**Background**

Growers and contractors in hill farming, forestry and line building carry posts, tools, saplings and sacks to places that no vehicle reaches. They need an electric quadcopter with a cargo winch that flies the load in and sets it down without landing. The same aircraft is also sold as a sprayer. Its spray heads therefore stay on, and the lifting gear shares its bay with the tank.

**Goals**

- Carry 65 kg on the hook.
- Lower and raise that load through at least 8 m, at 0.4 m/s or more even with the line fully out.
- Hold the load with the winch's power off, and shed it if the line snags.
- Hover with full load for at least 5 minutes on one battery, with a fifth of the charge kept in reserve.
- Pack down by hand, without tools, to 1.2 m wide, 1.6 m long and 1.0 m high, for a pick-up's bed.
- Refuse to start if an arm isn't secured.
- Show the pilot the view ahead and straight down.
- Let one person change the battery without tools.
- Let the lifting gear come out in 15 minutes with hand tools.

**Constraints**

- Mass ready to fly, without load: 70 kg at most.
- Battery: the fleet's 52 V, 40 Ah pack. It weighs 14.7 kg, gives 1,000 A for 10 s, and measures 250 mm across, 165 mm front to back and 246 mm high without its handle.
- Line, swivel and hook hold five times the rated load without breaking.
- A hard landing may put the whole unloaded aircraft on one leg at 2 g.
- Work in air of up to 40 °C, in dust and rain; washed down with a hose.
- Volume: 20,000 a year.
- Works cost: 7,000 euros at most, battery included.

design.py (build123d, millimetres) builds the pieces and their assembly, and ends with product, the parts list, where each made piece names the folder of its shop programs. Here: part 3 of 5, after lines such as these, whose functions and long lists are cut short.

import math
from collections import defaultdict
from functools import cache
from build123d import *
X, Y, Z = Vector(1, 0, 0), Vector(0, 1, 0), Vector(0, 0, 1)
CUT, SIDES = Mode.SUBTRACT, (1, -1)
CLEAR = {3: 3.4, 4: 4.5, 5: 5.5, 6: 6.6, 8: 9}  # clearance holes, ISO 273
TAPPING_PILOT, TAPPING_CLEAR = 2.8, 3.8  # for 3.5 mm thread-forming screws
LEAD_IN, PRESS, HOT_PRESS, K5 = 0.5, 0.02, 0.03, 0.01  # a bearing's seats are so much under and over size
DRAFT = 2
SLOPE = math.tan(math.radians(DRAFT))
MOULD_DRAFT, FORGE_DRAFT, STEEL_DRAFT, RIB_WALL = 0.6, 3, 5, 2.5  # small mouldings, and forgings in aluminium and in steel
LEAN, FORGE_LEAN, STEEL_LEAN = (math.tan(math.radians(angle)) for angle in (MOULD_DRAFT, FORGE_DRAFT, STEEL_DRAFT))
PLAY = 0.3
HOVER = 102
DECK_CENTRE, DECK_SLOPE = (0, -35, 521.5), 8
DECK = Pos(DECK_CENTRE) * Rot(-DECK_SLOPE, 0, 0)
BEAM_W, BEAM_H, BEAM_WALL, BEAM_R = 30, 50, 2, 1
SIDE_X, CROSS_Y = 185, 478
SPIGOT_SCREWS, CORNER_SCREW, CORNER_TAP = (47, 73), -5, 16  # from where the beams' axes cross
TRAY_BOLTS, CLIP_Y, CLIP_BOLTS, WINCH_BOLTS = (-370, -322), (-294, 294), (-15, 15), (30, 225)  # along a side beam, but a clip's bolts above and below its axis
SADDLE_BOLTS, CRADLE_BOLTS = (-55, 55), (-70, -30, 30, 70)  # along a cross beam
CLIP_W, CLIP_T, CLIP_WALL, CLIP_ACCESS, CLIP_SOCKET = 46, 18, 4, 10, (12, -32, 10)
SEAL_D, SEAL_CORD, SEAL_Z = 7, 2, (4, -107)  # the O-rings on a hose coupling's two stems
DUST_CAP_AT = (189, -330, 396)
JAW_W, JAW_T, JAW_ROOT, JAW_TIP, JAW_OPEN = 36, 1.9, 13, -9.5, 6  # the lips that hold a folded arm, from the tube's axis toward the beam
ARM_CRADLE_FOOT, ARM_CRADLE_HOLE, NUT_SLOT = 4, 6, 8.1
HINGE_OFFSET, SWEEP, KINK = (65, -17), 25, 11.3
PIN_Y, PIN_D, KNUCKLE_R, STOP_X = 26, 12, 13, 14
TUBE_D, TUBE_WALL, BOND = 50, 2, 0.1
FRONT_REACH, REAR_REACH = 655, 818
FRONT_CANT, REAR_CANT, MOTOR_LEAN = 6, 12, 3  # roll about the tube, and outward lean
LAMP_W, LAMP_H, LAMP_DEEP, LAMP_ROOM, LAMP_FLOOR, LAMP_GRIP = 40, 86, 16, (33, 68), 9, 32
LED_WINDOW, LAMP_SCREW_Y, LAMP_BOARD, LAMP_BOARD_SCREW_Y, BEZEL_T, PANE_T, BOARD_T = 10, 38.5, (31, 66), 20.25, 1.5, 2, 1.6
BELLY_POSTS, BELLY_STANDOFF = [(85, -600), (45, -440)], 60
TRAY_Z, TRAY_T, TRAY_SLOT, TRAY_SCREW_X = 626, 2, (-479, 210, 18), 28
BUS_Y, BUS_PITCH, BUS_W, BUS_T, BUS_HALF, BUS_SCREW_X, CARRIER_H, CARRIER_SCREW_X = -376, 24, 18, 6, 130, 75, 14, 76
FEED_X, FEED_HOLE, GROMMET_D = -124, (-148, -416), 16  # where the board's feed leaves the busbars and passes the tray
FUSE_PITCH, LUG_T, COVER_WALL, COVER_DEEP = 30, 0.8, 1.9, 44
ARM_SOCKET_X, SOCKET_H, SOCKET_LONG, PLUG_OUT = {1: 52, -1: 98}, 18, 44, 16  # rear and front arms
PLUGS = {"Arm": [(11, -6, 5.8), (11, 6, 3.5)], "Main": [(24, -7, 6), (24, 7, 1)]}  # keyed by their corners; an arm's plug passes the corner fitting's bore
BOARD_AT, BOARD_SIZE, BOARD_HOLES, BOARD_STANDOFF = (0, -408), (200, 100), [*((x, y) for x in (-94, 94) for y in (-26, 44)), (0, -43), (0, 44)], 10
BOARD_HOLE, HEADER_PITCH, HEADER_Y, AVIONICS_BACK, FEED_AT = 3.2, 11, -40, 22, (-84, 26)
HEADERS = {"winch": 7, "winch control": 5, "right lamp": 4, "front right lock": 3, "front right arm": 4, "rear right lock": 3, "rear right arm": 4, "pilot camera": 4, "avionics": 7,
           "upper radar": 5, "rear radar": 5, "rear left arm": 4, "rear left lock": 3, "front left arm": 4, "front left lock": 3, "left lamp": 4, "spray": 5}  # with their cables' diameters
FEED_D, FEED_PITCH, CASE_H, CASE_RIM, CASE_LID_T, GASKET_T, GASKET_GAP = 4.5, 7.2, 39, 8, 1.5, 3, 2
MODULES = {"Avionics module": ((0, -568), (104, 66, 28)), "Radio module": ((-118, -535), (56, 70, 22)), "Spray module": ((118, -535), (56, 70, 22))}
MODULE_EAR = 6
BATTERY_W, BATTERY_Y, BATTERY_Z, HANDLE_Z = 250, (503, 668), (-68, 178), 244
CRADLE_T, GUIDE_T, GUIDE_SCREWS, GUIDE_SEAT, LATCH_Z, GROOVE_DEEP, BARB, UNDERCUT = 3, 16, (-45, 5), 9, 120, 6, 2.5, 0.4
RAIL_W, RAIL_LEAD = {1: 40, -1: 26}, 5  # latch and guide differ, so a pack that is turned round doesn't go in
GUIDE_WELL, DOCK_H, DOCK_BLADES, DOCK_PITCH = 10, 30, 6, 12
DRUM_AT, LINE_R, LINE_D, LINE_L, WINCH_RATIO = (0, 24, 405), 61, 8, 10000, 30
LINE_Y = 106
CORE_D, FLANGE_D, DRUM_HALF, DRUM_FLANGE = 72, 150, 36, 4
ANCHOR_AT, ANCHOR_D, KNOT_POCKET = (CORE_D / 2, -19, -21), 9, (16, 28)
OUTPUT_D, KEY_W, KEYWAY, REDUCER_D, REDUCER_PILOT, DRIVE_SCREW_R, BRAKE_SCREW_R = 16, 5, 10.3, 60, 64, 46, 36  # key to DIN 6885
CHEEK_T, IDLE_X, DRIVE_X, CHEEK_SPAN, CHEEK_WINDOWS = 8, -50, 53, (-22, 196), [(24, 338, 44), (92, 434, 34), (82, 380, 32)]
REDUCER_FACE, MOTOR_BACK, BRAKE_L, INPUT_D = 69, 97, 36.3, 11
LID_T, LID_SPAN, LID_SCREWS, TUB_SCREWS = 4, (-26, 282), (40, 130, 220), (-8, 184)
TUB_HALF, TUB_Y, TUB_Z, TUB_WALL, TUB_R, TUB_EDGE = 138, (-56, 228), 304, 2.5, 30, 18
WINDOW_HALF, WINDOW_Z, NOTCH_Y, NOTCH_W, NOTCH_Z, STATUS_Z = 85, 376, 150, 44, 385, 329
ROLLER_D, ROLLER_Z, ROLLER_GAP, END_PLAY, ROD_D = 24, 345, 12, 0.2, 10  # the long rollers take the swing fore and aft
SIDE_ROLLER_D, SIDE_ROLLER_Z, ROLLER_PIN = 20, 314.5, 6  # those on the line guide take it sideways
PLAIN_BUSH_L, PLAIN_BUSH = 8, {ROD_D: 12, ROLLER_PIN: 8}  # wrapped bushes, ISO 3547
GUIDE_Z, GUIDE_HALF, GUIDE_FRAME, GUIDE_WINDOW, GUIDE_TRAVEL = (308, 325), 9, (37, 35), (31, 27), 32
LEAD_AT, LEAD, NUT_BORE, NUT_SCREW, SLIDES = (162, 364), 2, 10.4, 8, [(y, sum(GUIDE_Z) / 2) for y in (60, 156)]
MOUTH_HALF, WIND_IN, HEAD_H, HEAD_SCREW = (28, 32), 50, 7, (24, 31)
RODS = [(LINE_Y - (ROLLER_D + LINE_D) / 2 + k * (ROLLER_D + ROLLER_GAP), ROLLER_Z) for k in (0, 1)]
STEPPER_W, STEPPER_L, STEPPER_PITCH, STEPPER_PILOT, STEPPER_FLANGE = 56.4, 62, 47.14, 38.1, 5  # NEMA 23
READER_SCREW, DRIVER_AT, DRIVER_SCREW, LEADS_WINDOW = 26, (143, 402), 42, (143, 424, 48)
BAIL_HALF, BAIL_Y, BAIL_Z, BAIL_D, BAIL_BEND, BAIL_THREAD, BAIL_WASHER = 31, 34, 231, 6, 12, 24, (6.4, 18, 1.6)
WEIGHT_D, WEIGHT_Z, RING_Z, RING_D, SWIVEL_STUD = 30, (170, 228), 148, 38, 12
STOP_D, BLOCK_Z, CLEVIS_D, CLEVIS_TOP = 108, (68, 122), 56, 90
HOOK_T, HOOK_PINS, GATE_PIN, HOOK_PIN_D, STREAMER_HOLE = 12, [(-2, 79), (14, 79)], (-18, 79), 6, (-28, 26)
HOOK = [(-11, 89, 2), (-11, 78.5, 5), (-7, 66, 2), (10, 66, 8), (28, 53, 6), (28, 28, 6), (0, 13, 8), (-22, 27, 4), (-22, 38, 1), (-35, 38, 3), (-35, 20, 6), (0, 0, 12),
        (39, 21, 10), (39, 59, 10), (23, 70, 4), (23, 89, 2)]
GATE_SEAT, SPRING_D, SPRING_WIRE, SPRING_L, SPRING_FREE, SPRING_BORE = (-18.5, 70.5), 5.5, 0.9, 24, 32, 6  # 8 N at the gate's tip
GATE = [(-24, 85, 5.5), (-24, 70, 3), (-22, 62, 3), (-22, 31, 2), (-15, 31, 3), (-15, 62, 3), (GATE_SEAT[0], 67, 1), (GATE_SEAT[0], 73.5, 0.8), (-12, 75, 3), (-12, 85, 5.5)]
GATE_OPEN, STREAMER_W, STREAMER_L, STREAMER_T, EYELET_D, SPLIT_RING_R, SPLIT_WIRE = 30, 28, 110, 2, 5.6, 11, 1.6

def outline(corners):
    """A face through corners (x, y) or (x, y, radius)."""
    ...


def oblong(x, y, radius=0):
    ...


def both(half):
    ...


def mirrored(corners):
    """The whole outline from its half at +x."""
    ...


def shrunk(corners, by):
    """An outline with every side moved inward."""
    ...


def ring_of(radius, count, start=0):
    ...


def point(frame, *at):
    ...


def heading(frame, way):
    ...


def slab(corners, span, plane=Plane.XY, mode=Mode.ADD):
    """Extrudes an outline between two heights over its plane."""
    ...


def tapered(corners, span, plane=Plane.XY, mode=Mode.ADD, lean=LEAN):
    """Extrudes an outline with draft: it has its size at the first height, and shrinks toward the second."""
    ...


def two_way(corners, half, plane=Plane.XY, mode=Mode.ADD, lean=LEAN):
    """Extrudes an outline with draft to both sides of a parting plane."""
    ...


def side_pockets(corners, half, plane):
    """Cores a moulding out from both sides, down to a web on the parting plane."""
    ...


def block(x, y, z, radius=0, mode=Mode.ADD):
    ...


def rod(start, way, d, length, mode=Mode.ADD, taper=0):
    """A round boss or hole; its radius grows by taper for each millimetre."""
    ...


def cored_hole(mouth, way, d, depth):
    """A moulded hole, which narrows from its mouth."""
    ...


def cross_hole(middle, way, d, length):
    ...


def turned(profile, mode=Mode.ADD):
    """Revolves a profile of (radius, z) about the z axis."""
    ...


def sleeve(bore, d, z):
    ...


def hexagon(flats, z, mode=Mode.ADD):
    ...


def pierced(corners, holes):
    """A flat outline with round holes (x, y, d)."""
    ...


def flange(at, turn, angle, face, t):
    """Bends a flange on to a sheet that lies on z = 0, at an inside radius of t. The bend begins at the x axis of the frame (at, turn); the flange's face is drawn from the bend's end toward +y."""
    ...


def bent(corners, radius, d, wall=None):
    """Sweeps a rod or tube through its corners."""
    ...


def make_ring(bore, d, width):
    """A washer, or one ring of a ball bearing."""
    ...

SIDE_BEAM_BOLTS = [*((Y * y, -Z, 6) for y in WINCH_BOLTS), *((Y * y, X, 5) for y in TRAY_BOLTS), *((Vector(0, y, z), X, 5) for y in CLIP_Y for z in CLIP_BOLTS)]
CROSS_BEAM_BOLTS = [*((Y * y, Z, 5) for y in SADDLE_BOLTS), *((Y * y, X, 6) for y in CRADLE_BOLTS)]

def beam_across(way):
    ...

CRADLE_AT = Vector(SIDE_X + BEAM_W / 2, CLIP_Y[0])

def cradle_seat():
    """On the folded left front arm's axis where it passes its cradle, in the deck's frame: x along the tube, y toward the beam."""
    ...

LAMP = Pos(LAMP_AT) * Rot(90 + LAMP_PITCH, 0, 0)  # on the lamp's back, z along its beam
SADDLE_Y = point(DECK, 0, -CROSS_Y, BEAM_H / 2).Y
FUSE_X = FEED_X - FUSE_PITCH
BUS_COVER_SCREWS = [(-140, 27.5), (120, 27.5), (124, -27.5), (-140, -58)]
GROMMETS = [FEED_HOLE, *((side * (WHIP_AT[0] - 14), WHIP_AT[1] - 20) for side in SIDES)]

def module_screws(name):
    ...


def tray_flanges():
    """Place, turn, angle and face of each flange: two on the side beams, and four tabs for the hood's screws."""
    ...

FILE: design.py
def tray_floor():
    flanges, (slot_y, slot_l, slot_w) = tray_flanges(), TRAY_SLOT
    edge, front, back = flanges[0][0][0] - TRAY_T, flanges[2][0][1] + TRAY_T, flanges[4][0][1] - TRAY_T
    holes = [*((BOARD_AT[0] + x, BOARD_AT[1] + y, 4.2) for x, y in BOARD_HOLES), *((x, y, 5.4) for name in MODULES for x, y in module_screws(name))]
    for side in SIDES:
        holes += [(side * TRAY_SCREW_X, SADDLE_Y, TAPPING_CLEAR), (side * CARRIER_SCREW_X, BUS_Y, TAPPING_CLEAR), *((side * x, y, CLEAR[4]) for x, y in BELLY_POSTS)]
    holes += [*((x, y, GROMMET_D) for x, y in GROMMETS), *((x, BUS_Y + y, TAPPING_CLEAR) for x, y in BUS_COVER_SCREWS)]
    with BuildSketch() as floor:
        add(pierced(oblong(both(edge), (front, back)), holes))
        with Locations((0, slot_y)):
            SlotOverall(slot_l, slot_w, mode=CUT)
    return floor.sketch


def make_nose_tray():
    with BuildPart() as tray:
        extrude(tray_floor(), TRAY_T)
        for at, turn, angle, face in tray_flanges():
            flange(at, turn, angle, face, TRAY_T)
    return tray.part


SADDLE, SADDLE_PAD = Pos(0, SADDLE_Y, TRAY_Z), 6
SADDLE_SEAT = Plane(SADDLE.inverse() * DECK * Pos(0, -CROSS_Y, BEAM_H / 2))


def make_tray_saddle():
    """A hollow wedge between the sloping cross beam and the level tray."""
    plan, deep = oblong(both(SADDLE_BOLTS[1] + 12), both(BEAM_W / 2 - 2), 5), -SADDLE_SEAT.origin.Z
    with BuildPart() as room:
        tapered(shrunk(plan, RIB_WALL), (0, -20))
        split(bisect_by=SADDLE_SEAT.offset(RIB_WALL))
        fillet(room.faces().sort_by(Axis.Z)[0].edges(), RIB_WALL / 2)
    with BuildPart() as saddle:
        for x in SADDLE_BOLTS:
            rod((x, 0.5, 0), -Z, 12, deep - 1.2, taper=SLOPE)
        split(bisect_by=SADDLE_SEAT.offset(SADDLE_PAD), keep=Keep.BOTTOM)
        with BuildPart():
            tapered(plan, (0, -20))
            add(room.part, mode=CUT)
        split(bisect_by=SADDLE_SEAT)
        for x in both(TRAY_SCREW_X):
            rod((x, 0, 0), -Z, 7, deep - 1, taper=LEAN)
            cored_hole((x, 0, 0), -Z, TAPPING_PILOT, deep - RIB_WALL)
        for x in SADDLE_BOLTS:
            cored_hole((x, 0.4, 0), -Z, CLEAR[6], 20)
    return saddle.part


BUS_TAPS = [0, *(side * x for x in ARM_SOCKET_X.values() for side in SIDES)]


def make_busbar_carrier():
    """A shell that hangs under the tray; a rib keeps the two bars apart, and a post carries the far end of the feed fuse."""
    half, floor = (BUS_PITCH + BUS_W) / 2 + 1, RIB_WALL - CARRIER_H
    plan = [(BUS_HALF + 1, -half, 4), (BUS_HALF + 1, half, 4), (FUSE_X - 7, half, 4), (FUSE_X - 7, 2, 4), (-BUS_HALF - 4, 2, 2), (-BUS_HALF - 4, -half, 4)]
    with BuildPart() as carrier:
        tapered(plan, (0, -CARRIER_H))
        with BuildPart(mode=CUT) as room:
            tapered(shrunk(plan, 2), (0, floor))
            fillet(room.edges().group_by(Axis.Z)[0], 1.2)
        tapered(oblong(both(BUS_HALF), both(1.2)), (-CARRIER_H, 1 - CARRIER_H - BUS_T), lean=SLOPE)
        rod((FUSE_X, BUS_PITCH / 2, -CARRIER_H - BUS_T), Z, 12, BUS_T + 7, taper=LEAN)
        rod((FUSE_X, BUS_PITCH / 2, floor - 1), Z, 12.6, 6, taper=-LEAN)
        cored_hole((FUSE_X, BUS_PITCH / 2, -CARRIER_H - BUS_T), Z, 6, 11)
        for side in SIDES:
            rod((side * CARRIER_SCREW_X, 0, 0), -Z, 7, CARRIER_H - 1, taper=LEAN)
            cored_hole((side * CARRIER_SCREW_X, 0, 0), -Z, TAPPING_PILOT, 12)
        for y in both(BUS_PITCH / 2):
            for x, d, deep in [*((x, TAPPING_PILOT, 9) for x in both(BUS_SCREW_X)), *((x, 6.5, 4) for x in (*BUS_TAPS, FEED_X))]:
                rod((x, y, floor - 1), Z, d + 4.4, deep + 0.5, taper=-LEAN)
                cored_hole((x, y, -CARRIER_H), Z, d, deep)
    return carrier.part


def make_busbar():
    with BuildPart() as bar:
        extrude(pierced(oblong(both(BUS_HALF), both(BUS_W / 2), 2), [*((x, 0, 5) for x in (*BUS_TAPS, FEED_X)), *((s * BUS_SCREW_X, 0, TAPPING_CLEAR) for s in SIDES)]), BUS_T)
    return bar.part


def make_ring_terminal():
    with BuildPart() as terminal:
        sleeve(5.3, 9.5, (0, LUG_T))
        block((3, 8), both(2.2), (0, LUG_T))
        rod((7.3, 0, 3.4), X, 6.6, 13)
    return terminal.part


def make_feed_fuse():
    with BuildPart() as fuse:
        extrude(pierced(oblong(both(20.5), both(6), 3), [(x, 0, 5.3) for x in both(FUSE_PITCH / 2)]), LUG_T)
        block(both(8), both(6), (-3.5, 4.5), 1)
    return fuse.part


def bus_cover_plan(grow):
    """Round the carrier, with a bay under the feed's grommet."""
    left, right, half, bay_x, bay_y = FUSE_X - 8 - grow, BUS_HALF + 2 + grow, SOCKET_LONG / 2 + 0.5 + grow, FEED_X + grow, FEED_HOLE[1] - BUS_Y - 13 - grow
    return [(left, half, 2 + grow), (right, half, 2 + grow), (right, -half, 2 + grow), (bay_x, -half, 4 - grow), (bay_x, bay_y, 8 + grow), (left, bay_y, 8 + grow)]


def plug_windows(end):
    """The ways for the plugs through the cover's rear (1) or front (-1) wall."""
    plugs = [("Arm", x) for x in both(ARM_SOCKET_X[end])] + [("Main", 0)] * (end > 0)
    return [Solid.extrude(Pos(x, end * SOCKET_LONG / 2, -CARRIER_H - BUS_T - SOCKET_H / 2) * (Plane.XZ * outline(shrunk(mirrored(PLUGS[kind]), -PLAY))), Y * end * 80) for kind, x in plugs]


def make_busbar_cover():
    """Shuts in the bars, their screws and the fuse. Its rim is bedded in sealant, and the plugs fill its windows."""
    with BuildPart() as cover:
        tapered(bus_cover_plan(COVER_WALL), (-COVER_DEEP - COVER_WALL, 0), lean=-LEAN)
        for x, y in BUS_COVER_SCREWS:
            rod((x, y, 0), -Z, 8, 13, taper=-LEAN)
            cored_hole((x, y, 0), -Z, TAPPING_PILOT, 13)
        with BuildPart(mode=CUT) as room:
            tapered(bus_cover_plan(0), (-COVER_DEEP, 0), lean=-LEAN)
            fillet(room.edges().group_by(Axis.Z)[0], 1)
        for end in SIDES:
            add(plug_windows(end), mode=CUT)
    return cover.part


def make_power_socket(kind):
    """Two poles, each screwed to its busbar; the mouth faces +y."""
    with BuildPart() as socket:
        block(both(PLUGS[kind][0][0] + 3), both(SOCKET_LONG / 2), both(SOCKET_H / 2), 2)
        slab(mirrored(PLUGS[kind]), (-SOCKET_LONG / 2, 6 - SOCKET_LONG / 2), Plane.XZ, CUT)
        with GridLocations(1, BUS_PITCH, 1, 2):
            Hole(CLEAR[5] / 2)
    return socket.part


def make_power_plug(kind):
    with BuildPart() as plug:
        slab(mirrored(PLUGS[kind]), (-SOCKET_LONG / 2 - PLUG_OUT, 6 - SOCKET_LONG / 2), Plane.XZ)
    return plug.part


def make_distribution_board():
    with BuildPart() as board:
        extrude(pierced(oblong(both(BOARD_SIZE[0] / 2), both(BOARD_SIZE[1] / 2)), [(x, y, BOARD_HOLE) for x, y in BOARD_HOLES]), BOARD_T)
    return board.part


def header_x(name):
    return (list(HEADERS).index(name) - (len(HEADERS) - 1) / 2) * HEADER_PITCH


def case_plan(grow):
    return oblong(both(BOARD_SIZE[0] / 2 + 1 + grow), both(BOARD_SIZE[1] / 2 + 1 + grow), 2)


RIM_X, RIM_Y, _ = case_plan(CASE_RIM / 2)[2]
CASE_SCREWS = [*((x, y) for x in both(4.5 * HEADER_PITCH) for y in both(RIM_Y)), *((x, y) for x in both(RIM_X) for y in both(RIM_Y - 8))]


def make_board_case():
    """A wall round the board, bonded to the tray with sealant. Each cable lies in a notch of its own, under the lid's gasket."""
    notches = [*(((header_x(name), -RIM_Y), Y, d) for name, d in HEADERS.items()), *(((-RIM_X, FEED_AT[1] + y), X, FEED_D) for y in both(FEED_PITCH / 2))]
    with BuildPart() as case:
        tapered(case_plan(3), (0, CASE_H))
        for x, y in CASE_SCREWS:
            rod((x, y, CASE_H), -Z, 6.6, CASE_H, taper=LEAN)
            rod((x, y, 0), Z, 4, CASE_H - 12, CUT, -LEAN)
        tapered(case_plan(0), (0, CASE_H), mode=CUT, lean=-LEAN)
        for at, way, d in notches:
            slab([(-d, -d / 2, 0.45 * d), (d, -0.6 * d), (d, 0.6 * d), (-d, d / 2, 0.45 * d)], both(CASE_RIM), Plane((*at, CASE_H), x_dir=Z, z_dir=way), CUT)
        for x, y in CASE_SCREWS:
            rod((x, y, CASE_H), Z, 6, GASKET_GAP)
            cored_hole((x, y, CASE_H + GASKET_GAP), -Z, TAPPING_PILOT, 12)
    return case.part


def make_board_gasket():
    with BuildPart() as gasket:
        extrude(pierced(case_plan(CASE_RIM + 1), [(x, y, 6) for x, y in CASE_SCREWS]), GASKET_T)
        slab(case_plan(-3), (0, GASKET_T), mode=CUT)
    return gasket.part


def make_board_lid():
    with BuildPart() as lid:
        extrude(pierced(case_plan(CASE_RIM + 1), [(x, y, TAPPING_CLEAR) for x, y in CASE_SCREWS]), CASE_LID_T)
    return lid.part


def make_module(name):
    """A cased board with cooling fins and two ears."""
    width, length, high = MODULES[name][1]
    with BuildPart() as case:
        block(both(width / 2), both(length / 2), (0, high), 5)
        block(both(width / 2 + 2 * MODULE_EAR), both(7), (0, 3), 4)
        with Locations((0, 0, high)), GridLocations(8, 1, width // 8 - 1, 1):
            Box(4, length - 12, 8, mode=CUT)
        with GridLocations(width + 2 * MODULE_EAR, 1, 2, 1):
            Hole(CLEAR[4] / 2)
    return case.part


def make_fuse_insert():
    with BuildPart() as insert:
        sleeve(5, 6, (-9.5, 0))
    return insert.part


def make_clinch_nut():
    with BuildPart() as nut:
        sleeve(4, 7.9, (0, 2))
        sleeve(4, 5.4, (-0.9, 0))
    return nut.part


def make_belly_standoff():
    with BuildPart() as standoff:
        hexagon(7, (0, BELLY_STANDOFF))
        rod((0, 0, 0), Z, 4, 10, CUT)
        rod((0, 0, BELLY_STANDOFF), -Z, 4, 10, CUT)
    return standoff.part


# ======== Battery

BATTERY_MID = sum(BATTERY_Y) / 2
CRADLE_HALF = BATTERY_W / 2 - GROOVE_DEEP + PLAY + GUIDE_T  # inside


def cradle_flanges():
    t, foot, mid = CRADLE_T, BATTERY_Z[0] + CRADLE_T, BATTERY_MID
    front = pierced([(-120, 0), (120, 0), (120, BEAM_H / 2 - foot, 8), (-120, BEAM_H / 2 - foot, 8)], [(x, -foot, CLEAR[6]) for x in CRADLE_BOLTS])
    cheek = pierced(mirrored([(76, 0), (76, 25, 8), (28, GUIDE_SCREWS[1] + 14 - foot, 8)]), [(0, z - foot, CLEAR[5]) for z in GUIDE_SCREWS])
    return [((side * (CRADLE_HALF - t), mid), -90 * side, 90, cheek) for side in SIDES] + [((0, CROSS_Y + BEAM_W / 2 + 2 * t), 180, 90, front)]


def cradle_floor():
    return pierced(oblong(both(CRADLE_HALF - 2 * CRADLE_T), (CROSS_Y + BEAM_W / 2 + 3 * CRADLE_T, BATTERY_Y[1]), 3), [(x, BATTERY_MID + 4, 96) for x in both(58)])


def make_battery_cradle():
    with BuildPart() as cradle:
        extrude(cradle_floor(), CRADLE_T)
        for at, turn, angle, face in cradle_flanges():
            flange(at, turn, angle, face, CRADLE_T)
    return cradle.part


STAY_X = CRADLE_HALF  # where a stay's bend begins


def stay_floor(side):
    near, back, inner, outer = CROSS_Y - 12, CROSS_Y + 19, SIDE_X - SPIGOT_SCREWS[1] - 10, SIDE_X - SPIGOT_SCREWS[0] + 10
    edge, end = STAY_X - 3 * CRADLE_T, BATTERY_MID - RAIL_W[1] / 2 - 2
    corners = [(inner, near, 5), (outer, near, 5), (outer, back - 6, 4), (STAY_X - 1, back + 6), (STAY_X - 1, end), (edge, end), (edge, back + 12, 4), (edge - 10, back, 4), (inner, back, 5)]
    return pierced([(side * c[0], *c[1:]) for c in corners], [(side * (SIDE_X - a), CROSS_Y, CLEAR[6]) for a in SPIGOT_SCREWS])


def stay_flanges(side):
    near, far, bolt = CROSS_Y + 30 - BATTERY_MID, -RAIL_W[1] / 2 - 2, BEAM_H / 2 - CRADLE_T - GUIDE_SCREWS[1]
    corners = [(near, 0), (far, 0), (far, 3), (12, 3, 4), (12, bolt + 11, 4), (near, bolt, 4)]
    return [((side * STAY_X, BATTERY_MID), -90 * side, -90, pierced([(-side * c[0], *c[1:]) for c in corners], [(0, bolt, CLEAR[5])]))]


def battery_stay(side):
    """Ties a cheek of the cradle to the top of the cross beam, so that the pack can't rock on its contacts."""
    with BuildPart() as stay:
        extrude(stay_floor(side), CRADLE_T)
        flange(*stay_flanges(side)[0], CRADLE_T)
    return stay.part


def make_left_battery_stay():
    return battery_stay(1)


def make_right_battery_stay():
    return battery_stay(-1)

def battery_rail(side, top, pockets=()):
    """A ribbed rail for the battery's groove, with that outline at its top, where both its edges taper. x runs inward from the cradle's cheek."""
    half, foot, inside = RAIL_W[side] / 2, BATTERY_Z[0] + 5, (3, GUIDE_T - 3)
    middle = sum(GUIDE_SCREWS) / 2
    with BuildPart() as rail:
        two_way([(-1, 20), (-1, foot), (GUIDE_T, foot), *top], half, Plane.XZ)
        block((-2, 0), both(half + 1), (foot - 1, 22), mode=CUT)  # flat against the cheek; the latch's paddle reaches out above it
        for edge in SIDES:
            slab([(edge * half, LATCH_Z - 25), (edge * (half - RAIL_LEAD), LATCH_Z - 3), (edge * (half - RAIL_LEAD), HANDLE_Z), (edge * half, HANDLE_Z)], both(50), Plane.YZ, CUT)
        for pocket in (oblong(inside, (foot + 3, middle - 1.5), 1.5), oblong(inside, (middle + 1.5, 19), 1.5), *pockets):
            side_pockets(pocket, half, Plane.XZ)
        for z in GUIDE_SCREWS:
            rod((1, 0, z), X, GUIDE_WELL + 4, GUIDE_T - 2)
            rod((0, 0, z), X, CLEAR[5], GUIDE_SEAT, CUT)
            rod((GUIDE_SEAT, 0, z), X, GUIDE_WELL, GUIDE_T, CUT)
    return rail.part


def make_battery_guide():
    return battery_rail(-1, [(GUIDE_T, LATCH_Z + 2), (GUIDE_T - 7, LATCH_Z + 26), (GUIDE_T - 10, LATCH_Z + 26, 1), (GUIDE_T - 10, 23, 3)],
                        [*(oblong((GUIDE_T - 7.5, GUIDE_T - 2.5), (z, z + 31), 1.5) for z in range(21, LATCH_Z, 33)),
                         [(GUIDE_T - 7.5, LATCH_Z + 1, 1), (GUIDE_T - 2.5, LATCH_Z + 1, 1), (GUIDE_T - 5.5, LATCH_Z + 13, 0.8), (GUIDE_T - 7.5, LATCH_Z + 13, 0.8)]])


def make_battery_latch():
    """Its barb is undercut, so a pull draws it further in. One thumb pushes the paddle outward while the other hand lifts the battery."""
    t, tip = GUIDE_T, GUIDE_T + PLAY + BARB
    paddle = [(t - 8, LATCH_Z + 26, 10), (t - 34, LATCH_Z + 36, 6), (t - 36, LATCH_Z + 54, 2), (t - 41, LATCH_Z + 54, 2), (t - 39, LATCH_Z + 32, 8), (t - 11, LATCH_Z + 21, 6)]
    return battery_rail(1, [(t, LATCH_Z + UNDERCUT), (tip, LATCH_Z), (tip, LATCH_Z + 2), *paddle, (t - 3, LATCH_Z + 6, 10), (t - 5, 22, 4)])


def make_battery():
    half, top = BATTERY_W / 2, BATTERY_Z[1]
    with BuildPart() as battery:
        block(both(half), BATTERY_Y, BATTERY_Z, 16)
        chamfer(battery.edges().group_by(Axis.Z)[-1], 8)
        block(both(42), (CROSS_Y - 14, BATTERY_Y[0]), (BEAM_H / 2 + DOCK_H, 110))
        with Locations((0, CROSS_Y, BEAM_H / 2 + DOCK_H)), GridLocations(DOCK_PITCH, 1, DOCK_BLADES, 1):
            Box(3, 18, 36, mode=CUT)
        with Locations((0, BATTERY_Y[1], 50)), GridLocations(22, 1, 9, 1):
            Box(12, 8, 180, mode=CUT)
        for side in SIDES:
            wide, foot, floor = RAIL_W[side] / 2 + PLAY, BATTERY_Z[0], half - GROOVE_DEEP
            slab(mirrored([(wide + 1, foot), (wide, foot + 6), (wide, LATCH_Z + 35)]), (side * floor, side * half), Plane.YZ.shift_origin((0, BATTERY_MID, 0)), CUT)
        notch = [(floor + PLAY, LATCH_Z + UNDERCUT), (floor - BARB, LATCH_Z), (floor - BARB - 0.5, LATCH_Z), (floor - BARB - 0.5, LATCH_Z + 12), (floor + PLAY, LATCH_Z + 12)]
        slab(notch, both(RAIL_W[1] / 2), Plane.XZ.offset(-BATTERY_MID), CUT)
    return battery.part


def make_battery_handle():
    with BuildPart() as handle:
        slab(mirrored([(88, BATTERY_Z[1]), (92, HANDLE_Z - 22, 14), (134, HANDLE_Z - 13, 4), (134, HANDLE_Z, 4)]), both(17), Plane.XZ.offset(-BATTERY_MID))
        slab(oblong(both(48), (BATTERY_Z[1] + 8, HANDLE_Z - 24), 10), both(17), Plane.XZ.offset(-BATTERY_MID), CUT)
    return handle.part


def make_battery_socket():
    with BuildPart() as socket:
        block(both(SADDLE_BOLTS[1] + 10), both(BEAM_W / 2 - 1), (0, 6), 5)
        block(both(42), both(BEAM_W / 2 - 1), (6, DOCK_H), 3)
        with Locations((0, 0, DOCK_H)), GridLocations(DOCK_PITCH, 1, DOCK_BLADES, 1):
            Box(3, 16, 32)
        chamfer(socket.edges().group_by(Axis.Z)[-1], 1)
        with Locations(*((x, 0) for x in SADDLE_BOLTS)):
            Hole(CLEAR[5] / 2)
    return socket.part


# ======== Winch
# The drum and its drive are drawn along z, which lies along the aircraft's x.

DRUM = Plane.YZ.shift_origin(DRUM_AT).location
LID_UNDER = Plane(DECK * Pos(0, 0, -BEAM_H / 2 - LID_T))
TUB_FLOOR = TUB_Z + TUB_WALL
CHEEK_MIDS = (IDLE_X + CHEEK_T / 2, DRIVE_X + CHEEK_T / 2)
DRIVE_SCREWS, BRAKE_SCREWS = ring_of(DRIVE_SCREW_R, 4, 45), ring_of(BRAKE_SCREW_R, 3, 90)
STEPPER_SCREWS = [(LEAD_AT[0] + y, LEAD_AT[1] + z) for y in both(STEPPER_PITCH / 2) for z in both(STEPPER_PITCH / 2)]
IDLE_TAPS = [*((DRUM_AT[1] + y, DRUM_AT[2], 3) for y in both(READER_SCREW)), *((DRIVER_AT[0] + y, DRIVER_AT[1], 4) for y in both(DRIVER_SCREW))]
DRIVE_TAPS = [*((DRUM_AT[1] + y, DRUM_AT[2] + z, 5) for y, z in DRIVE_SCREWS), *((y, z, 4) for y, z in STEPPER_SCREWS)]
SMALL_BEARING, LARGE_BEARING = (25, 37, 7), (REDUCER_D, 78, 10)  # 6805 and 6812


def make_winch_mount():
    """Hangs under the side beams by four ears, and closes the housing."""
    edge, tip = TUB_HALF + 7, SIDE_X + BEAM_W / 2
    ears = [corner for y in WINCH_BOLTS for corner in ((edge, y - 30, 6), (tip, y - 18, 8), (tip, y + 18, 8), (edge, y + 30, 6))]
    holes = [*((s * SIDE_X, y, CLEAR[6]) for s in SIDES for y in WINCH_BOLTS), *((x, y, CLEAR[5]) for x in CHEEK_MIDS for y in LID_SCREWS)]
    with BuildPart() as mount:
        extrude(pierced(mirrored([(edge, LID_SPAN[0], 20), *ears, (edge, LID_SPAN[1], 20)]), holes), LID_T)
    return mount.part


def under_lid(y):
    return LID_UNDER.origin.Z - (y - LID_UNDER.origin.Y) * math.tan(math.radians(DECK_SLOPE))


def cheek_face(holes):
    """A side plate of the winch, drawn as (y, z). The line guide's frame runs out through a notch in its foot."""
    (front, back), half, top = CHEEK_SPAN, GUIDE_FRAME[1] + 1, GUIDE_Z[1] + HEAD_H + 1
    notch = [(LINE_Y - half, TUB_FLOOR), (LINE_Y - half, top, 2), (LINE_Y + half, top, 2), (LINE_Y + half, TUB_FLOOR)]
    return pierced([(front, TUB_FLOOR, 4), *notch, (back, TUB_FLOOR, 4), (back, under_lid(back), 2), (front, under_lid(front), 2)], [*CHEEK_WINDOWS, *holes])


def cheek_edge_taps():
    """Mouth, direction and thread of the holes in a side plate's top and bottom edges."""
    down = Vector(-LID_UNDER.z_dir.Y, -LID_UNDER.z_dir.Z)
    tops = [LID_UNDER.from_local_coords((0, y)) for y in LID_SCREWS]
    return [*(((p.Y, p.Z, CHEEK_T / 2), down, 5) for p in tops), *(((y, TUB_FLOOR, CHEEK_T / 2), Y, 4) for y in TUB_SCREWS)]


EDGE_TAP, SEAT_D, SEAT_HOLE, SEAT_DEEP = 15, SMALL_BEARING[1] - PRESS, SMALL_BEARING[1] - 3, SMALL_BEARING[2] - 1
IDLE_HOLES, DRIVE_HOLES = [(*DRIVER_AT, 64)], [(*LEAD_AT, STEPPER_PILOT + 0.2), LEADS_WINDOW]
ROD_HOLES, DRIVE_REAMED = [(y, z, CLEAR[5]) for y, z in RODS], [(y, z, PLAIN_BUSH[ROD_D]) for y, z in SLIDES]
IDLE_REAMED = [*DRIVE_REAMED, (*LEAD_AT, PLAIN_BUSH[ROLLER_PIN])]


def make_idle_plate():
    with BuildPart() as plate:
        extrude(cheek_face([(*DRUM_AT[1:], SEAT_HOLE), *IDLE_HOLES, *ROD_HOLES, *IDLE_REAMED, *IDLE_TAPS]), CHEEK_T)
        rod((*DRUM_AT[1:], CHEEK_T), -Z, SEAT_D, SEAT_DEEP, CUT)
        for mouth, way, d in cheek_edge_taps():
            rod(mouth, way, d, EDGE_TAP, CUT)
    return plate.part


def make_drive_plate():
    with BuildPart() as plate:
        extrude(cheek_face([(*DRUM_AT[1:], REDUCER_PILOT), *DRIVE_HOLES, *ROD_HOLES, *DRIVE_REAMED, *DRIVE_TAPS]), CHEEK_T)
        for mouth, way, d in cheek_edge_taps():
            rod(mouth, way, d, EDGE_TAP, CUT)
    return plate.part


DRUM_END, DRUM_SHOULDER, DRUM_MOUTH, DRUM_EDGE = IDLE_X + 1, IDLE_X + CHEEK_T + 1, DRIVE_X - 2, DRUM_HALF + DRUM_FLANGE
DRUM_HUB, STUB_R, DRUM_SEAT, RELIEF_R = (-40, -8), (SMALL_BEARING[0] + K5) / 2, DRUM_MOUTH - LARGE_BEARING[2], 37  # relieved, the large bearing's shoulder touches its outer ring only
DRUM_OUTSIDE = [(SMALL_BEARING[0] / 2 - LEAD_IN, DRUM_END), (STUB_R, DRUM_END + LEAD_IN), (STUB_R, DRUM_SHOULDER), (14, DRUM_SHOULDER), (14, -DRUM_EDGE), (FLANGE_D / 2, -DRUM_EDGE),
                (FLANGE_D / 2, DRUM_EDGE), (44, DRUM_EDGE), (44, DRUM_MOUTH)]
DRUM_INSIDE = [(10, DRUM_END), (10, DRUM_HUB[0]), (OUTPUT_D / 2, DRUM_HUB[0]), (OUTPUT_D / 2, DRUM_HUB[1]), (32, DRUM_HUB[1]), (32, DRUM_SEAT - 1), (RELIEF_R, DRUM_SEAT - 1), (RELIEF_R, DRUM_SEAT),
               ((LARGE_BEARING[1] - PRESS) / 2, DRUM_SEAT), ((LARGE_BEARING[1] - PRESS) / 2, DRUM_MOUTH - LEAD_IN), (LARGE_BEARING[1] / 2 + LEAD_IN, DRUM_MOUTH)]


def make_winch_drum():
    """The reducer lies inside it and drives its hub by a key. The line's end passes through the core, and its stopper knot lies in a pocket."""
    with BuildPart() as drum:
        turned(DRUM_OUTSIDE + DRUM_INSIDE[::-1])
        turned(oblong((CORE_D / 2, FLANGE_D), both(DRUM_HALF)), CUT)
        block((0, KEYWAY), both(KEY_W / 2), (DRUM_END, DRUM_HUB[1]), mode=CUT)
        rod(ANCHOR_AT, -X, ANCHOR_D, CORE_D, CUT)
        rod(ANCHOR_AT, -X, *KNOT_POCKET, CUT)
        rod(Vector(ANCHOR_AT) - X * KNOT_POCKET[1], -X, KNOT_POCKET[0], 3, CUT, taper=-math.tan(math.radians(118 / 2)))
    return drum.part


def make_line_coil():
    """The line in four layers. Five turns stay on the drum when all the rest is paid out."""
    turns = 2 * DRUM_HALF // LINE_D
    ridges = [corner for k in range(turns) for corner in ((LINE_R + 1, k * LINE_D - DRUM_HALF), (LINE_R + 4, k * LINE_D + 2.5 - DRUM_HALF), (LINE_R + 4, k * LINE_D + 5.5 - DRUM_HALF))]
    with BuildPart() as coil:
        turned([(CORE_D / 2, -DRUM_HALF), *ridges, (LINE_R + 1, DRUM_HALF), (CORE_D / 2, DRUM_HALF)])
    return coil.part


def make_reducer_case():
    with BuildPart() as case:
        turned([(8.6, -4), (REDUCER_D / 2 - 1, -4), (REDUCER_D / 2, -3), (REDUCER_D / 2, DRUM_MOUTH), (REDUCER_PILOT / 2 - 0.02, DRUM_MOUTH), (REDUCER_PILOT / 2 - 0.02, DRIVE_X + CHEEK_T), (52, DRIVE_X + CHEEK_T),
                (52, REDUCER_FACE), (9.1, REDUCER_FACE), (9.1, 44), (24, 44), (24, 14), (8.6, 14)])
        with Locations(*DRIVE_SCREWS):
            Hole(CLEAR[5] / 2)
    return case.part


def make_reducer_output():
    with BuildPart() as carrier:
        turned([(0, DRUM_HUB[0] + 1), (OUTPUT_D / 2 - 0.01, DRUM_HUB[0] + 1), (OUTPUT_D / 2 - 0.01, DRUM_HUB[1]), (8.5, DRUM_HUB[1]), (8.5, 14.1), (23, 14.1), (23, 40), (0, 40)])
        block((0, KEYWAY - 0.3), both(KEY_W / 2 - 0.01), (DRUM_HUB[0] + 2, DRUM_HUB[1] - 2))
    return carrier.part


def make_reducer_input():
    with BuildPart() as sun:
        rod((0, 0, 40.5), Z, 18, REDUCER_FACE - 41.5)
        rod((0, 0, 48), Z, INPUT_D, 20, CUT)
    return sun.part


def make_winch_motor():
    bore = INPUT_D / 2 + 0.05
    with BuildPart() as stator:
        turned([(bore, REDUCER_FACE), (52, REDUCER_FACE), (52, REDUCER_FACE + 4), (40, REDUCER_FACE + 4), (40, MOTOR_BACK), (bore, MOTOR_BACK), (bore, MOTOR_BACK - 4), (24, MOTOR_BACK - 4),
                (24, REDUCER_FACE + 4), (bore, REDUCER_FACE + 4)])
        for x, y in DRIVE_SCREWS:
            rod((x, y, REDUCER_FACE), Z, CLEAR[5], 4, CUT)
        for x, y in BRAKE_SCREWS:
            rod((x, y, MOTOR_BACK), -Z, 4, 10, CUT)
    return stator.part


def make_winch_rotor():
    with BuildPart() as rotor:
        rod((0, 0, 49), Z, INPUT_D, MOTOR_BACK - 30)
        rod((0, 0, REDUCER_FACE + 4.5), Z, 47, MOTOR_BACK - REDUCER_FACE - 9)
        block(both(2), (0, 7), (MOTOR_BACK + 2, MOTOR_BACK + 16))
    return rotor.part


def make_brake_body():
    with BuildPart() as body:
        sleeve(25, 87, (0, BRAKE_L))
        rod((0, 0, 0), Z, 64, 6, CUT)
        with Locations(*BRAKE_SCREWS):
            Hole(4.3 / 2)
    return body.part


def make_brake_disc():
    with BuildPart() as disc:
        sleeve(INPUT_D, 62, (0, 6))
        sleeve(INPUT_D, 24, (0, 18))
        block(both(2), (0, 7.3), (0, 18), mode=CUT)
    return disc.part


def make_encoder_magnet():
    with BuildPart() as magnet:
        rod((0, 0, 0), Z, 19.9, 6)
    return magnet.part


def make_encoder_reader():
    with BuildPart() as reader:
        block(both(READER_SCREW + 5), both(7), (-3, 0), 5)
        rod((0, 0, 0), -Z, 42, 11)
        with GridLocations(2 * READER_SCREW, 1, 2, 1):
            Hole(CLEAR[3] / 2)
    return reader.part


def make_winch_driver():
    with BuildPart() as driver:
        block(both(DRIVER_SCREW + 6), both(8), (-3, 0), 4)
        block(both(DRIVER_SCREW - 6), both(36), (-34, 0), 5)
        rod((0, 0, -34), Z, 14, 8, CUT)
        with GridLocations(2 * DRIVER_SCREW, 1, 2, 1):
            Hole(CLEAR[4] / 2)
    return driver.part


def make_elbow_plug():
    with BuildPart() as plug:
        rod((0, 0, 8), -Z, 14, 8)
        rod((0, 0, 0), -Z, 20, 76)
        rod((0, 0, -68), -X, 14, 18)
    return plug.part


ROD_L, ROD_TAP = DRIVE_X - IDLE_X - CHEEK_T, 16
SLIDE_L, SLIDE_SEAT = ROD_L + 2 * (CHEEK_T + GUIDE_TRAVEL), ROD_D + 0.04
ROLLERS = {"Long roller": (ROD_D, ROLLER_D, ROD_L - 2 * END_PLAY), "Side roller": (ROLLER_PIN, SIDE_ROLLER_D, 2 * (GUIDE_WINDOW[1] - END_PLAY))}  # axle, diameter, length
SIDE_ROLLER_X = (SIDE_ROLLER_D + ROLLER_GAP) / 2
GUIDE_FRONT, GUIDE_BACK, GUIDE_TOP = LINE_Y - GUIDE_FRAME[1], LINE_Y + GUIDE_FRAME[1], LEAD_AT[1] + 12
GUIDE_LUG = oblong(both(GUIDE_HALF), (LEAD_AT[0] - 12, LEAD_AT[0] + 12), 1)
GUIDE_PLAN = mirrored([(GUIDE_HALF, SLIDES[0][0] - 9, 3), (GUIDE_HALF, GUIDE_FRONT, 3.5), (GUIDE_FRAME[0], GUIDE_FRONT, 6), (GUIDE_FRAME[0], GUIDE_BACK, 6), (GUIDE_HALF, GUIDE_BACK, 3.5), GUIDE_LUG[2]])
HEAD_SCREWS = [(x, LINE_Y + y) for x in both(HEAD_SCREW[0]) for y in both(HEAD_SCREW[1])]


def make_guide_rod():
    """Two of these space the side plates, and are the axles of the long rollers."""
    with BuildPart() as bar:
        rod((0, 0, 0), Z, ROD_D, ROD_L)
        rod((0, 0, 0), Z, 5, ROD_TAP, CUT)
        rod((0, 0, ROD_L), -Z, 5, ROD_TAP, CUT)
    return bar.part


def make_slide_rod():
    """Two of these are bonded in the line guide and slide in both side plates, so that it can't cock."""
    with BuildPart() as bar:
        rod((0, 0, 0), Z, ROD_D, SLIDE_L)
        chamfer(bar.edges().filter_by(GeomType.CIRCLE), LEAD_IN)
    return bar.part


def make_roller(name):
    axle, d, length = ROLLERS[name]
    return make_ring(PLAIN_BUSH[axle], d, length)


def make_plain_bush(bore):
    return make_ring(bore + 0.05, PLAIN_BUSH[bore], PLAIN_BUSH_L)


def guide_window(radius):
    return oblong(both(GUIDE_WINDOW[0]), (LINE_Y - GUIDE_WINDOW[1], LINE_Y + GUIDE_WINDOW[1]), radius)


def make_line_guide():
    """Carries the side rollers to and fro, and lays the line evenly. Its screw locks itself against a swinging load."""
    with BuildPart() as guide:
        slab(GUIDE_PLAN, GUIDE_Z)
        slab(GUIDE_LUG, (GUIDE_Z[1], GUIDE_TOP))
        slab(guide_window(4.5), GUIDE_Z, mode=CUT)
        for y, z, d in [*((*at, SLIDE_SEAT) for at in SLIDES), (*LEAD_AT, NUT_BORE), *((LEAD_AT[0] + y, LEAD_AT[1] + z, 3) for y, z in ring_of(NUT_SCREW, 4))]:
            cross_hole((0, y, z), X, d, 2 * GUIDE_HALF)
        for x in both(SIDE_ROLLER_X):
            cross_hole((x, LINE_Y, SIDE_ROLLER_Z), Y, ROLLER_PIN, 2 * GUIDE_FRAME[1])
        for x, y in HEAD_SCREWS:
            rod((x, y, GUIDE_Z[0]), Z, 3, GUIDE_Z[1] - GUIDE_Z[0], CUT)
    return guide.part


def make_guide_head():
    """The flat case of the line cutter or of the limit sensor. One lies on the guide at each side of the line, clear of it."""
    with BuildPart() as head:
        block((ROLLER_GAP / 2 + 1, HEAD_SCREW[0] + 4), both(GUIDE_FRAME[1]), (-HEAD_H, 0), 2)
        with Locations(*((HEAD_SCREW[0], y) for y in both(HEAD_SCREW[1]))):
            CounterBoreHole(CLEAR[3] / 2, 3.1, 2)
    return head.part


def make_guide_motor():
    with BuildPart() as stepper:
        block(both(STEPPER_W / 2), both(STEPPER_W / 2), (-STEPPER_L, 0), 4)
        with Locations((0, 0, -STEPPER_L)), GridLocations(STEPPER_W, STEPPER_W, 2, 2):
            Box(20, 20, 2 * (STEPPER_L - STEPPER_FLANGE), mode=CUT)
        rod((0, 0, 0), Z, STEPPER_PILOT, 1.6)
        rod((0, 0, 2), -Z, 8.1, 42, CUT)
        with GridLocations(STEPPER_PITCH, STEPPER_PITCH, 2, 2):
            Hole(CLEAR[4] / 2)
    return stepper.part


def make_guide_screw():
    """The motor's bearings take its thrust; its far end runs in a bush."""
    with BuildPart() as screw:
        rod((0, 0, -40), Z, 8, 40 + CHEEK_T + ROD_L - LEAD_IN)
        rod((0, 0, 0), Z, ROLLER_PIN, ROD_L + 2 * CHEEK_T - LEAD_IN)
    return screw.part


def make_guide_nut():
    with BuildPart() as nut:
        sleeve(8, 22, (0, 3.5))
        sleeve(8, 10.2, (-11.5, 0))
        with PolarLocations(NUT_SCREW, 4):
            Hole(3.5 / 2)
    return nut.part


TUB_FRONT = Plane((0, TUB_Y[0], TUB_Z), x_dir=X, z_dir=(0, -1, -SLOPE))  # y runs up the wall
TUB_RIM = LID_UNDER.offset(-LEAD_IN)
STATUS, STATUS_HOLE = TUB_FRONT.location * Pos(0, STATUS_Z - TUB_Z), 8


def tub_body(inset):
    plan = oblong(both(TUB_HALF), TUB_Y, TUB_R)
    with BuildPart() as body:
        extrude(Plane.XY.offset(TUB_Z + inset) * outline(shrunk(plan, inset * (1 - SLOPE))), 220, taper=-DRAFT)
        fillet(body.edges().group_by(Axis.Z)[0], TUB_EDGE - inset)
    return body.part


def tub_notches():
    """The window in the front wall, and the way for the plug in the side."""
    window = Plane.XZ.offset(30) * outline(mirrored([(WINDOW_HALF, WINDOW_Z, 8), (WINDOW_HALF + 8, 520)]))
    notch = Plane.YZ.offset(-120) * Pos(NOTCH_Y, 0) * outline(mirrored([(NOTCH_W / 2, NOTCH_Z, 18), (NOTCH_W / 2 + 8, 520)]))
    return [Solid.extrude(window, Y * -80), Solid.extrude(notch, X * -80)]


@cache
def moulded_tub():
    with BuildPart() as tub:
        add(tub_body(0))
        add(tub_body(TUB_WALL), mode=CUT)
        split(bisect_by=TUB_RIM, keep=Keep.BOTTOM)
        add(tub_notches(), mode=CUT)
        block(both(GUIDE_TRAVEL + MOUTH_HALF[0]), (LINE_Y - MOUTH_HALF[1], LINE_Y + MOUTH_HALF[1]), (TUB_Z, TUB_FLOOR), 8, CUT)
        for x in CHEEK_MIDS:
            for y in TUB_SCREWS:
                rod((x, y, TUB_Z), Z, CLEAR[4], TUB_WALL, CUT)
        for x in both(BAIL_HALF):
            rod((x, BAIL_Y, TUB_Z), Z, CLEAR[BAIL_D], TUB_WALL, CUT)
    return tub.part


def make_winch_housing():
    with BuildPart() as tub:
        add(moulded_tub())
        cross_hole(STATUS.position, TUB_FRONT.z_dir, STATUS_HOLE, 8)
    return tub.part


def make_winch_window():
    with BuildPart() as pane:
        block(both(WINDOW_HALF + 12), (WINDOW_Z - TUB_Z - 8, under_lid(TUB_Y[0]) - TUB_Z - 1), (0, PANE_T), 4)
    return pane.part


def bail_corners():
    left = [Vector(BAIL_HALF, BAIL_Y, z) for z in (TUB_FLOOR + 10, BAIL_Z)]
    return [*left, *(corner - X * 2 * BAIL_HALF for corner in left[::-1])]


def make_line_guard():
    """A bail that stops the stowed hook from swinging far forward. A loaded line clears it up to 30 degrees."""
    with BuildPart() as bail:
        bent(bail_corners(), BAIL_BEND, BAIL_D)
    return bail.part


def make_status_lamp():
    with BuildPart() as lamp:
        block(both(19), both(6), (0, 3), 5.5)
        rod((0, 0, 0), -Z, 7.9, 12)
    return lamp.part


# ======== Hook

WEIGHT_OUTSIDE = [(WEIGHT_D / 2 - 3, WEIGHT_Z[0]), (WEIGHT_D / 2, WEIGHT_Z[0] + 3), (WEIGHT_D / 2, WEIGHT_Z[1] - 2), (WEIGHT_D / 2 - 2, WEIGHT_Z[1])]
STUD_TAP, EYE_GAP, SOCKET_FLATS, LINE_PIN_D, LINE_PIN_Z, THIMBLE_D = 20, 11, 25, 8, 208, 16


def make_line_socket():
    """A clevis for the thimble in the line's spliced eye, open so that it drains and can be inspected. The swivel screws into its foot."""
    cheeks = (WEIGHT_Z[0] + STUD_TAP, WEIGHT_Z[1])
    with BuildPart() as socket:
        turned([(0, WEIGHT_Z[0]), *WEIGHT_OUTSIDE, (0, WEIGHT_Z[1])])
        rod((0, 0, WEIGHT_Z[0]), Z, SWIVEL_STUD, STUD_TAP + 6, CUT)
        for x in (both(EYE_GAP / 2), *((side * SOCKET_FLATS / 2, side * WEIGHT_D) for side in SIDES)):
            block(x, both(WEIGHT_D), cheeks, mode=CUT)
        cross_hole((0, 0, LINE_PIN_Z), X, LINE_PIN_D, WEIGHT_D)
    return socket.part


def make_thimble():
    with BuildPart() as thimble:
        sleeve(LINE_PIN_D + 0.2, THIMBLE_D + LINE_D, both(EYE_GAP / 2 - END_PLAY))
        Torus((THIMBLE_D + LINE_D + 0.6) / 2, (LINE_D + 0.6) / 2, mode=CUT)
    return thimble.part


def make_swivel_ring():
    with BuildPart() as ring:
        with Locations(Location((0, 0, RING_Z), (90, 0, 0))):
            Torus(RING_D / 2 - 3, 3.2)
        rod((0, 0, RING_Z + 12), Z, 16, WEIGHT_Z[0] - RING_Z - 12)
        rod((0, 0, WEIGHT_Z[0]), Z, SWIVEL_STUD, 14)
        rod((0, 0, BLOCK_Z[1] + 4), Z, 18, 11)
        rod((0, 0, BLOCK_Z[1] + 4), Z, 10.1, 9, CUT)
    return ring.part


def make_swivel_stud():
    top = BLOCK_Z[1]
    with BuildPart() as stud:
        rod((0, 0, top), -Z, SWIVEL_STUD, 14)
        hexagon(17, (top, top + 3.8))
        rod((0, 0, top), Z, 10, 12.9)
    return stud.part


BLOCK_PROFILE = [(CLEVIS_D / 2 - 2, BLOCK_Z[0]), (CLEVIS_D / 2, BLOCK_Z[0] + 2), (CLEVIS_D / 2, 94), (STOP_D / 2 - 3, 98), (STOP_D / 2, 101), (STOP_D / 2, 106), (STOP_D / 2 - 6, 110), (18, 115), (14, BLOCK_Z[1])]
CLEVIS_GAP, GATE_HOLE = HOOK_T + 0.4, HOOK_PIN_D + 0.2
HOOK_HOLES = [*((x, z, HOOK_PIN_D + 0.1) for x, z in HOOK_PINS), (*STREAMER_HOLE, 5.5)]


def make_hook_block():
    """Stop disc, line weight and clevis in one."""
    with BuildPart() as body:
        turned([(0, BLOCK_Z[0]), *BLOCK_PROFILE, (0, BLOCK_Z[1])])
        block(both(CLEVIS_D), both(CLEVIS_GAP / 2), (BLOCK_Z[0], CLEVIS_TOP), mode=CUT)
        rod((0, 0, BLOCK_Z[1]), -Z, SWIVEL_STUD, STUD_TAP, CUT)
        for x, z in (*HOOK_PINS, GATE_PIN):
            cross_hole((x, 0, z), Y, HOOK_PIN_D, CLEVIS_D)
    return body.part


def make_cargo_hook():
    with BuildPart() as hook:
        two_way(HOOK, HOOK_T / 2, Plane.XY.offset(HOOK_T / 2), lean=STEEL_LEAN)
        for x, y, d in HOOK_HOLES:
            rod((x, y, 0), Z, d, HOOK_T, CUT)
        rod((*GATE_SEAT, HOOK_T / 2), X, SPRING_BORE, SPRING_L, CUT)
    return hook.part


def make_hook_gate():
    """Swings inward to let a sling in, and springs back against the hook's tip."""
    with BuildPart() as gate:
        extrude(pierced(GATE, [(*GATE_PIN, GATE_HOLE)]), HOOK_T)
    return gate.part


def make_gate_spring():
    return make_ring(SPRING_D - 2 * SPRING_WIRE, SPRING_D, SPRING_L)


def make_split_ring():
    with BuildPart() as ring:
        Torus(SPLIT_RING_R, SPLIT_WIRE / 2)
    return ring.part


def make_eyelet():
    with BuildPart() as eyelet:
        sleeve(EYELET_D, 11, (-0.8, STREAMER_T + 0.8))
        turned(oblong((EYELET_D / 2 + 0.4, 6), (0, STREAMER_T)), CUT)
    return eyelet.part


def make_streamer():
    with BuildPart() as streamer:
        extrude(pierced(oblong(both(STREAMER_W / 2), (6 - STREAMER_L, 6), 3), [(0, 0, EYELET_D + 0.8)]), STREAMER_T)
    return streamer.part


# ======== How it goes together
# Every screw and stud that goes into tapped metal is set with thread locker; all nuts are self-locking.

FLYING = Pos(0, 0, HOVER)
HERE, OVER = Location(), Rot(180, 0, 0)
places, bodies = defaultdict(list), defaultdict(list, frame=[])
joins, joints, stops, couples, drives, springs, limbs, followers, cables = [], [], [], [], [], [], [], [], []


def facing(at, way):
    return Plane(Vector(at), z_dir=way).location


class Bench:
    """The steps that build one group of pieces, with places and directions in the group's own frame."""

    def __init__(self, frame, body="frame", steps=None):
        self.frame, self.body, self.steps = frame, body, [] if steps is None else steps

    def at(self, place, body=None):
        return Bench(self.frame * place, body or self.body, self.steps)

    def aside(self, place=HERE, body=None):
        return Bench(self.frame * place, body or self.body)

    def copy(self, piece, place=HERE, body=None):
        places[piece].append(self.frame * place)
        name = f"{piece}-{len(places[piece])}"
        bodies[body or self.body].append(name)
        return name

    def step(self, names, way=None, travel=80, **how):
        self.steps.append({"put": list(names), **({"from": heading(self.frame, way), "travel": travel} if way is not None else {}), **how})
        return names

    def put(self, piece, place=HERE, way=None, travel=80, body=None, join=None, **how):
        name, = self.step([self.copy(piece, place, body)], way, travel, **how)
        if join:
            joins.append([name, *join])
        return name

    def unit(self, parts, place=HERE, way=None, travel=80):
        """A bought unit: its parts, each with the body that carries it."""
        return self.step([self.copy(piece, place, body) for piece, body in parts.items()], way, travel)

    def fasten(self, piece, seats, way, travel=80):
        return self.step([self.copy(piece, facing(seat, way)) for seat in seats], way, travel)

    def bolt(self, screw, middles, way, grip, head_sunk=0, nut_sunk=0):
        size, length = screw.rpartition(" ")[2].split("x")
        self.fasten(screw, [Vector(m) + way * (grip / 2) for m in middles], way, int(length) + 2 + head_sunk)
        self.fasten(f"Lock nut {size}", [Vector(m) - way * (grip / 2) for m in middles], -way, 16 + nut_sunk)

    def take(self, name, group, way, travel):
        self.steps.append({"group": name, "steps": group.steps})
        self.step([f"@{name}"], way, travel)

    def joint(self, name, moves, at, axis, kind="hinge", **more):
        joints.append({"name": name, "type": kind, "on": self.body, "moves": moves, "at": point(self.frame, at), "axis": heading(self.frame, axis), **more})


def arm_frames(side, end):
    """Frames of one arm: upright at the hinge, the corner fitting's, along the tube, canted at the tube's end, and the motor's."""
    upright = DECK * Pos(side * (SIDE_X + HINGE_OFFSET[0]), end * (CROSS_Y - HINGE_OFFSET[1])) * Rot(0, 0, 90 - side * (90 - end * SWEEP))
    tube = upright * Rot(0, -end * KINK, 0)
    tip = tube * Pos(REAR_REACH if end > 0 else FRONT_REACH, 0) * Rot(side * (REAR_CANT if end > 0 else FRONT_CANT), 0, 0)
    return upright, upright * (OVER if side == end else HERE), tube, tip, tip * Rot(0, MOTOR_LEAN, 0)


def put_sleeves(beam, bolts):
    for middle, way, d in bolts:
        beam.put(f"Crush sleeve M{d}x{beam_across(way) - BEAM_WALL}", facing(middle + way * (beam_across(way) / 2), -way), way, 60)


def put_cradle(deck, side, hand, which):
    left, arm, end = Plane(cradle_seat()), f"{which} {hand.lower()} arm", OVER if which == "rear" else HERE
    origin, along, up = (Vector(side * v.X, v.Y, v.Z) for v in (left.origin, left.x_dir, left.z_dir))
    bracket = deck.aside(end)
    seat = bracket.at(Plane(origin, x_dir=along * side, z_dir=up).location)
    cradle = seat.put(f"{hand} arm cradle")
    nuts = [Plane((side * (CRADLE_AT.X + ARM_CRADLE_FOOT), CRADLE_AT.Y, z), x_dir=along - X * along.X, z_dir=X * side).location for z in CLIP_BOLTS]
    bracket.step([bracket.copy("Lock nut M5", nut) for nut in nuts], along, 30)
    deck.take(f"{arm} cradle", bracket, X * side, 80)
    for number, face in enumerate(SIDES, 1):
        low, high = sorted((face * 15, face * 32))
        limbs.append({"name": f"{arm} jaw {number}", "of": cradle, "box": [[-JAW_W, JAW_TIP - 2, low], [JAW_W, JAW_ROOT, high]],
                      "at": point(seat.frame, 0, JAW_ROOT, face * math.sqrt(((TUBE_D + JAW_T) / 2) ** 2 - JAW_ROOT ** 2)), "axis": heading(seat.frame, X * -face), "range": [0, JAW_OPEN]})
        followers.append({"joint": limbs[-1]["name"], "between": [limbs[-1]["name"], f"{arm.capitalize()} tube-1"], "toward": -1})


def build_frame(shop):
    deck, top, corners = shop.at(DECK), BEAM_H / 2, {}
    for end in (-1, 1):
        half = shop if end < 0 else shop.aside()
        half.put("Cross beam", DECK * Pos(0, end * CROSS_Y) * Rot(0, 0, 90))
        put_sleeves(half.at(DECK * Pos(0, end * CROSS_Y) * Rot(0, 0, 90)), CROSS_BEAM_BOLTS if end > 0 else CROSS_BEAM_BOLTS[:len(SADDLE_BOLTS)])
        for side in SIDES:
            hinge = arm_frames(side, end)[1]
            corners[side, end] = half.put("Corner fitting", hinge, X * side)
            for face in SIDES:
                half.at(hinge).put("Hinge bush", facing((0, PIN_Y, face * top), Z * face), Z * face, join=(corners[side, end], "press"))
        half.at(DECK).fasten("Button screw M6x12", [(side * (SIDE_X - a), end * CROSS_Y, -top) for side in SIDES for a in SPIGOT_SCREWS[end > 0:]], -Z)  # the others come with the leg sockets and battery stays
        if end < 0:
            deck.fasten("Button screw M6x12", [(side * (SIDE_X - a), -CROSS_Y, top) for side in SIDES for a in SPIGOT_SCREWS], Z)
            deck.step([deck.copy("Side beam", Pos(side * SIDE_X, 0)) for side in SIDES], Y)
        else:
            deck.take("rear cross member", half, Y, 80)
    deck.fasten("Button screw M6x12", [(side * SIDE_X, end * (CROSS_Y - a), top) for side in SIDES for end in SIDES for a in SPIGOT_SCREWS], Z)
    for side, hand in zip(SIDES, ("Left", "Right")):
        put_sleeves(deck.at(Pos(side * SIDE_X, 0)), SIDE_BEAM_BOLTS)
        for y, which in zip(CLIP_Y, ("front", "rear")):
            put_cradle(deck, side, hand, which)
            deck.put("Cable clip", Pos(side * (SIDE_X - BEAM_W / 2), y) * Rot(0, 0, 90 + 90 * side), X * -side, 30)
            deck.fasten("Cap screw M5x45", [(side * (SIDE_X - BEAM_W / 2 - CLIP_WALL), y, z) for z in CLIP_BOLTS], X * -side)
    return corners


def park_hoses(shop):
    deck = shop.at(DECK)
    for side, clip in zip(SIDES, ("Cable clip-1", "Cable clip-3")):
        park = Pos(side * (SIDE_X - BEAM_W / 2 - CLIP_SOCKET[0]), CLIP_Y[0], CLIP_SOCKET[1])
        _, *seals = deck.step([deck.copy("Hose coupling", park), *(deck.copy("Coupling seal", park * Pos(0, 0, z)) for z in SEAL_Z)], -Z)
        joins.append([seals[0], clip, "press"])
        if side > 0:
            deck.put("Coupling cap", park * Pos(0, 0, -102), -Z, join=(seals[1], "press"))
    shop.put("Dust cap", Pos(DUST_CAP_AT), -Z)


def build_lamp(leg):
    leg.put("Lamp housing", LAMP, -Y, 40)
    leg.bolt("Button screw M4x40", [(0, 0, 0)], X, LAMP_GRIP)
    lamp = leg.at(LAMP)
    lamp.put("Lamp board", Pos(0, 0, LAMP_FLOOR), Z)
    lamp.fasten("Tapping screw 3.5x9.5", [(0, y, LAMP_FLOOR + BOARD_T) for y in both(LAMP_BOARD_SCREW_Y)], Z)
    lamp.put("Lamp lens", Pos(0, 0, LAMP_DEEP - PANE_T), Z)
    lamp.put("Lamp bezel", Pos(0, 0, LAMP_DEEP), Z)
    lamp.fasten("Tapping screw 3.5x9.5", [(0, y, LAMP_DEEP + BEZEL_T) for y in both(LAMP_SCREW_Y)], Z)
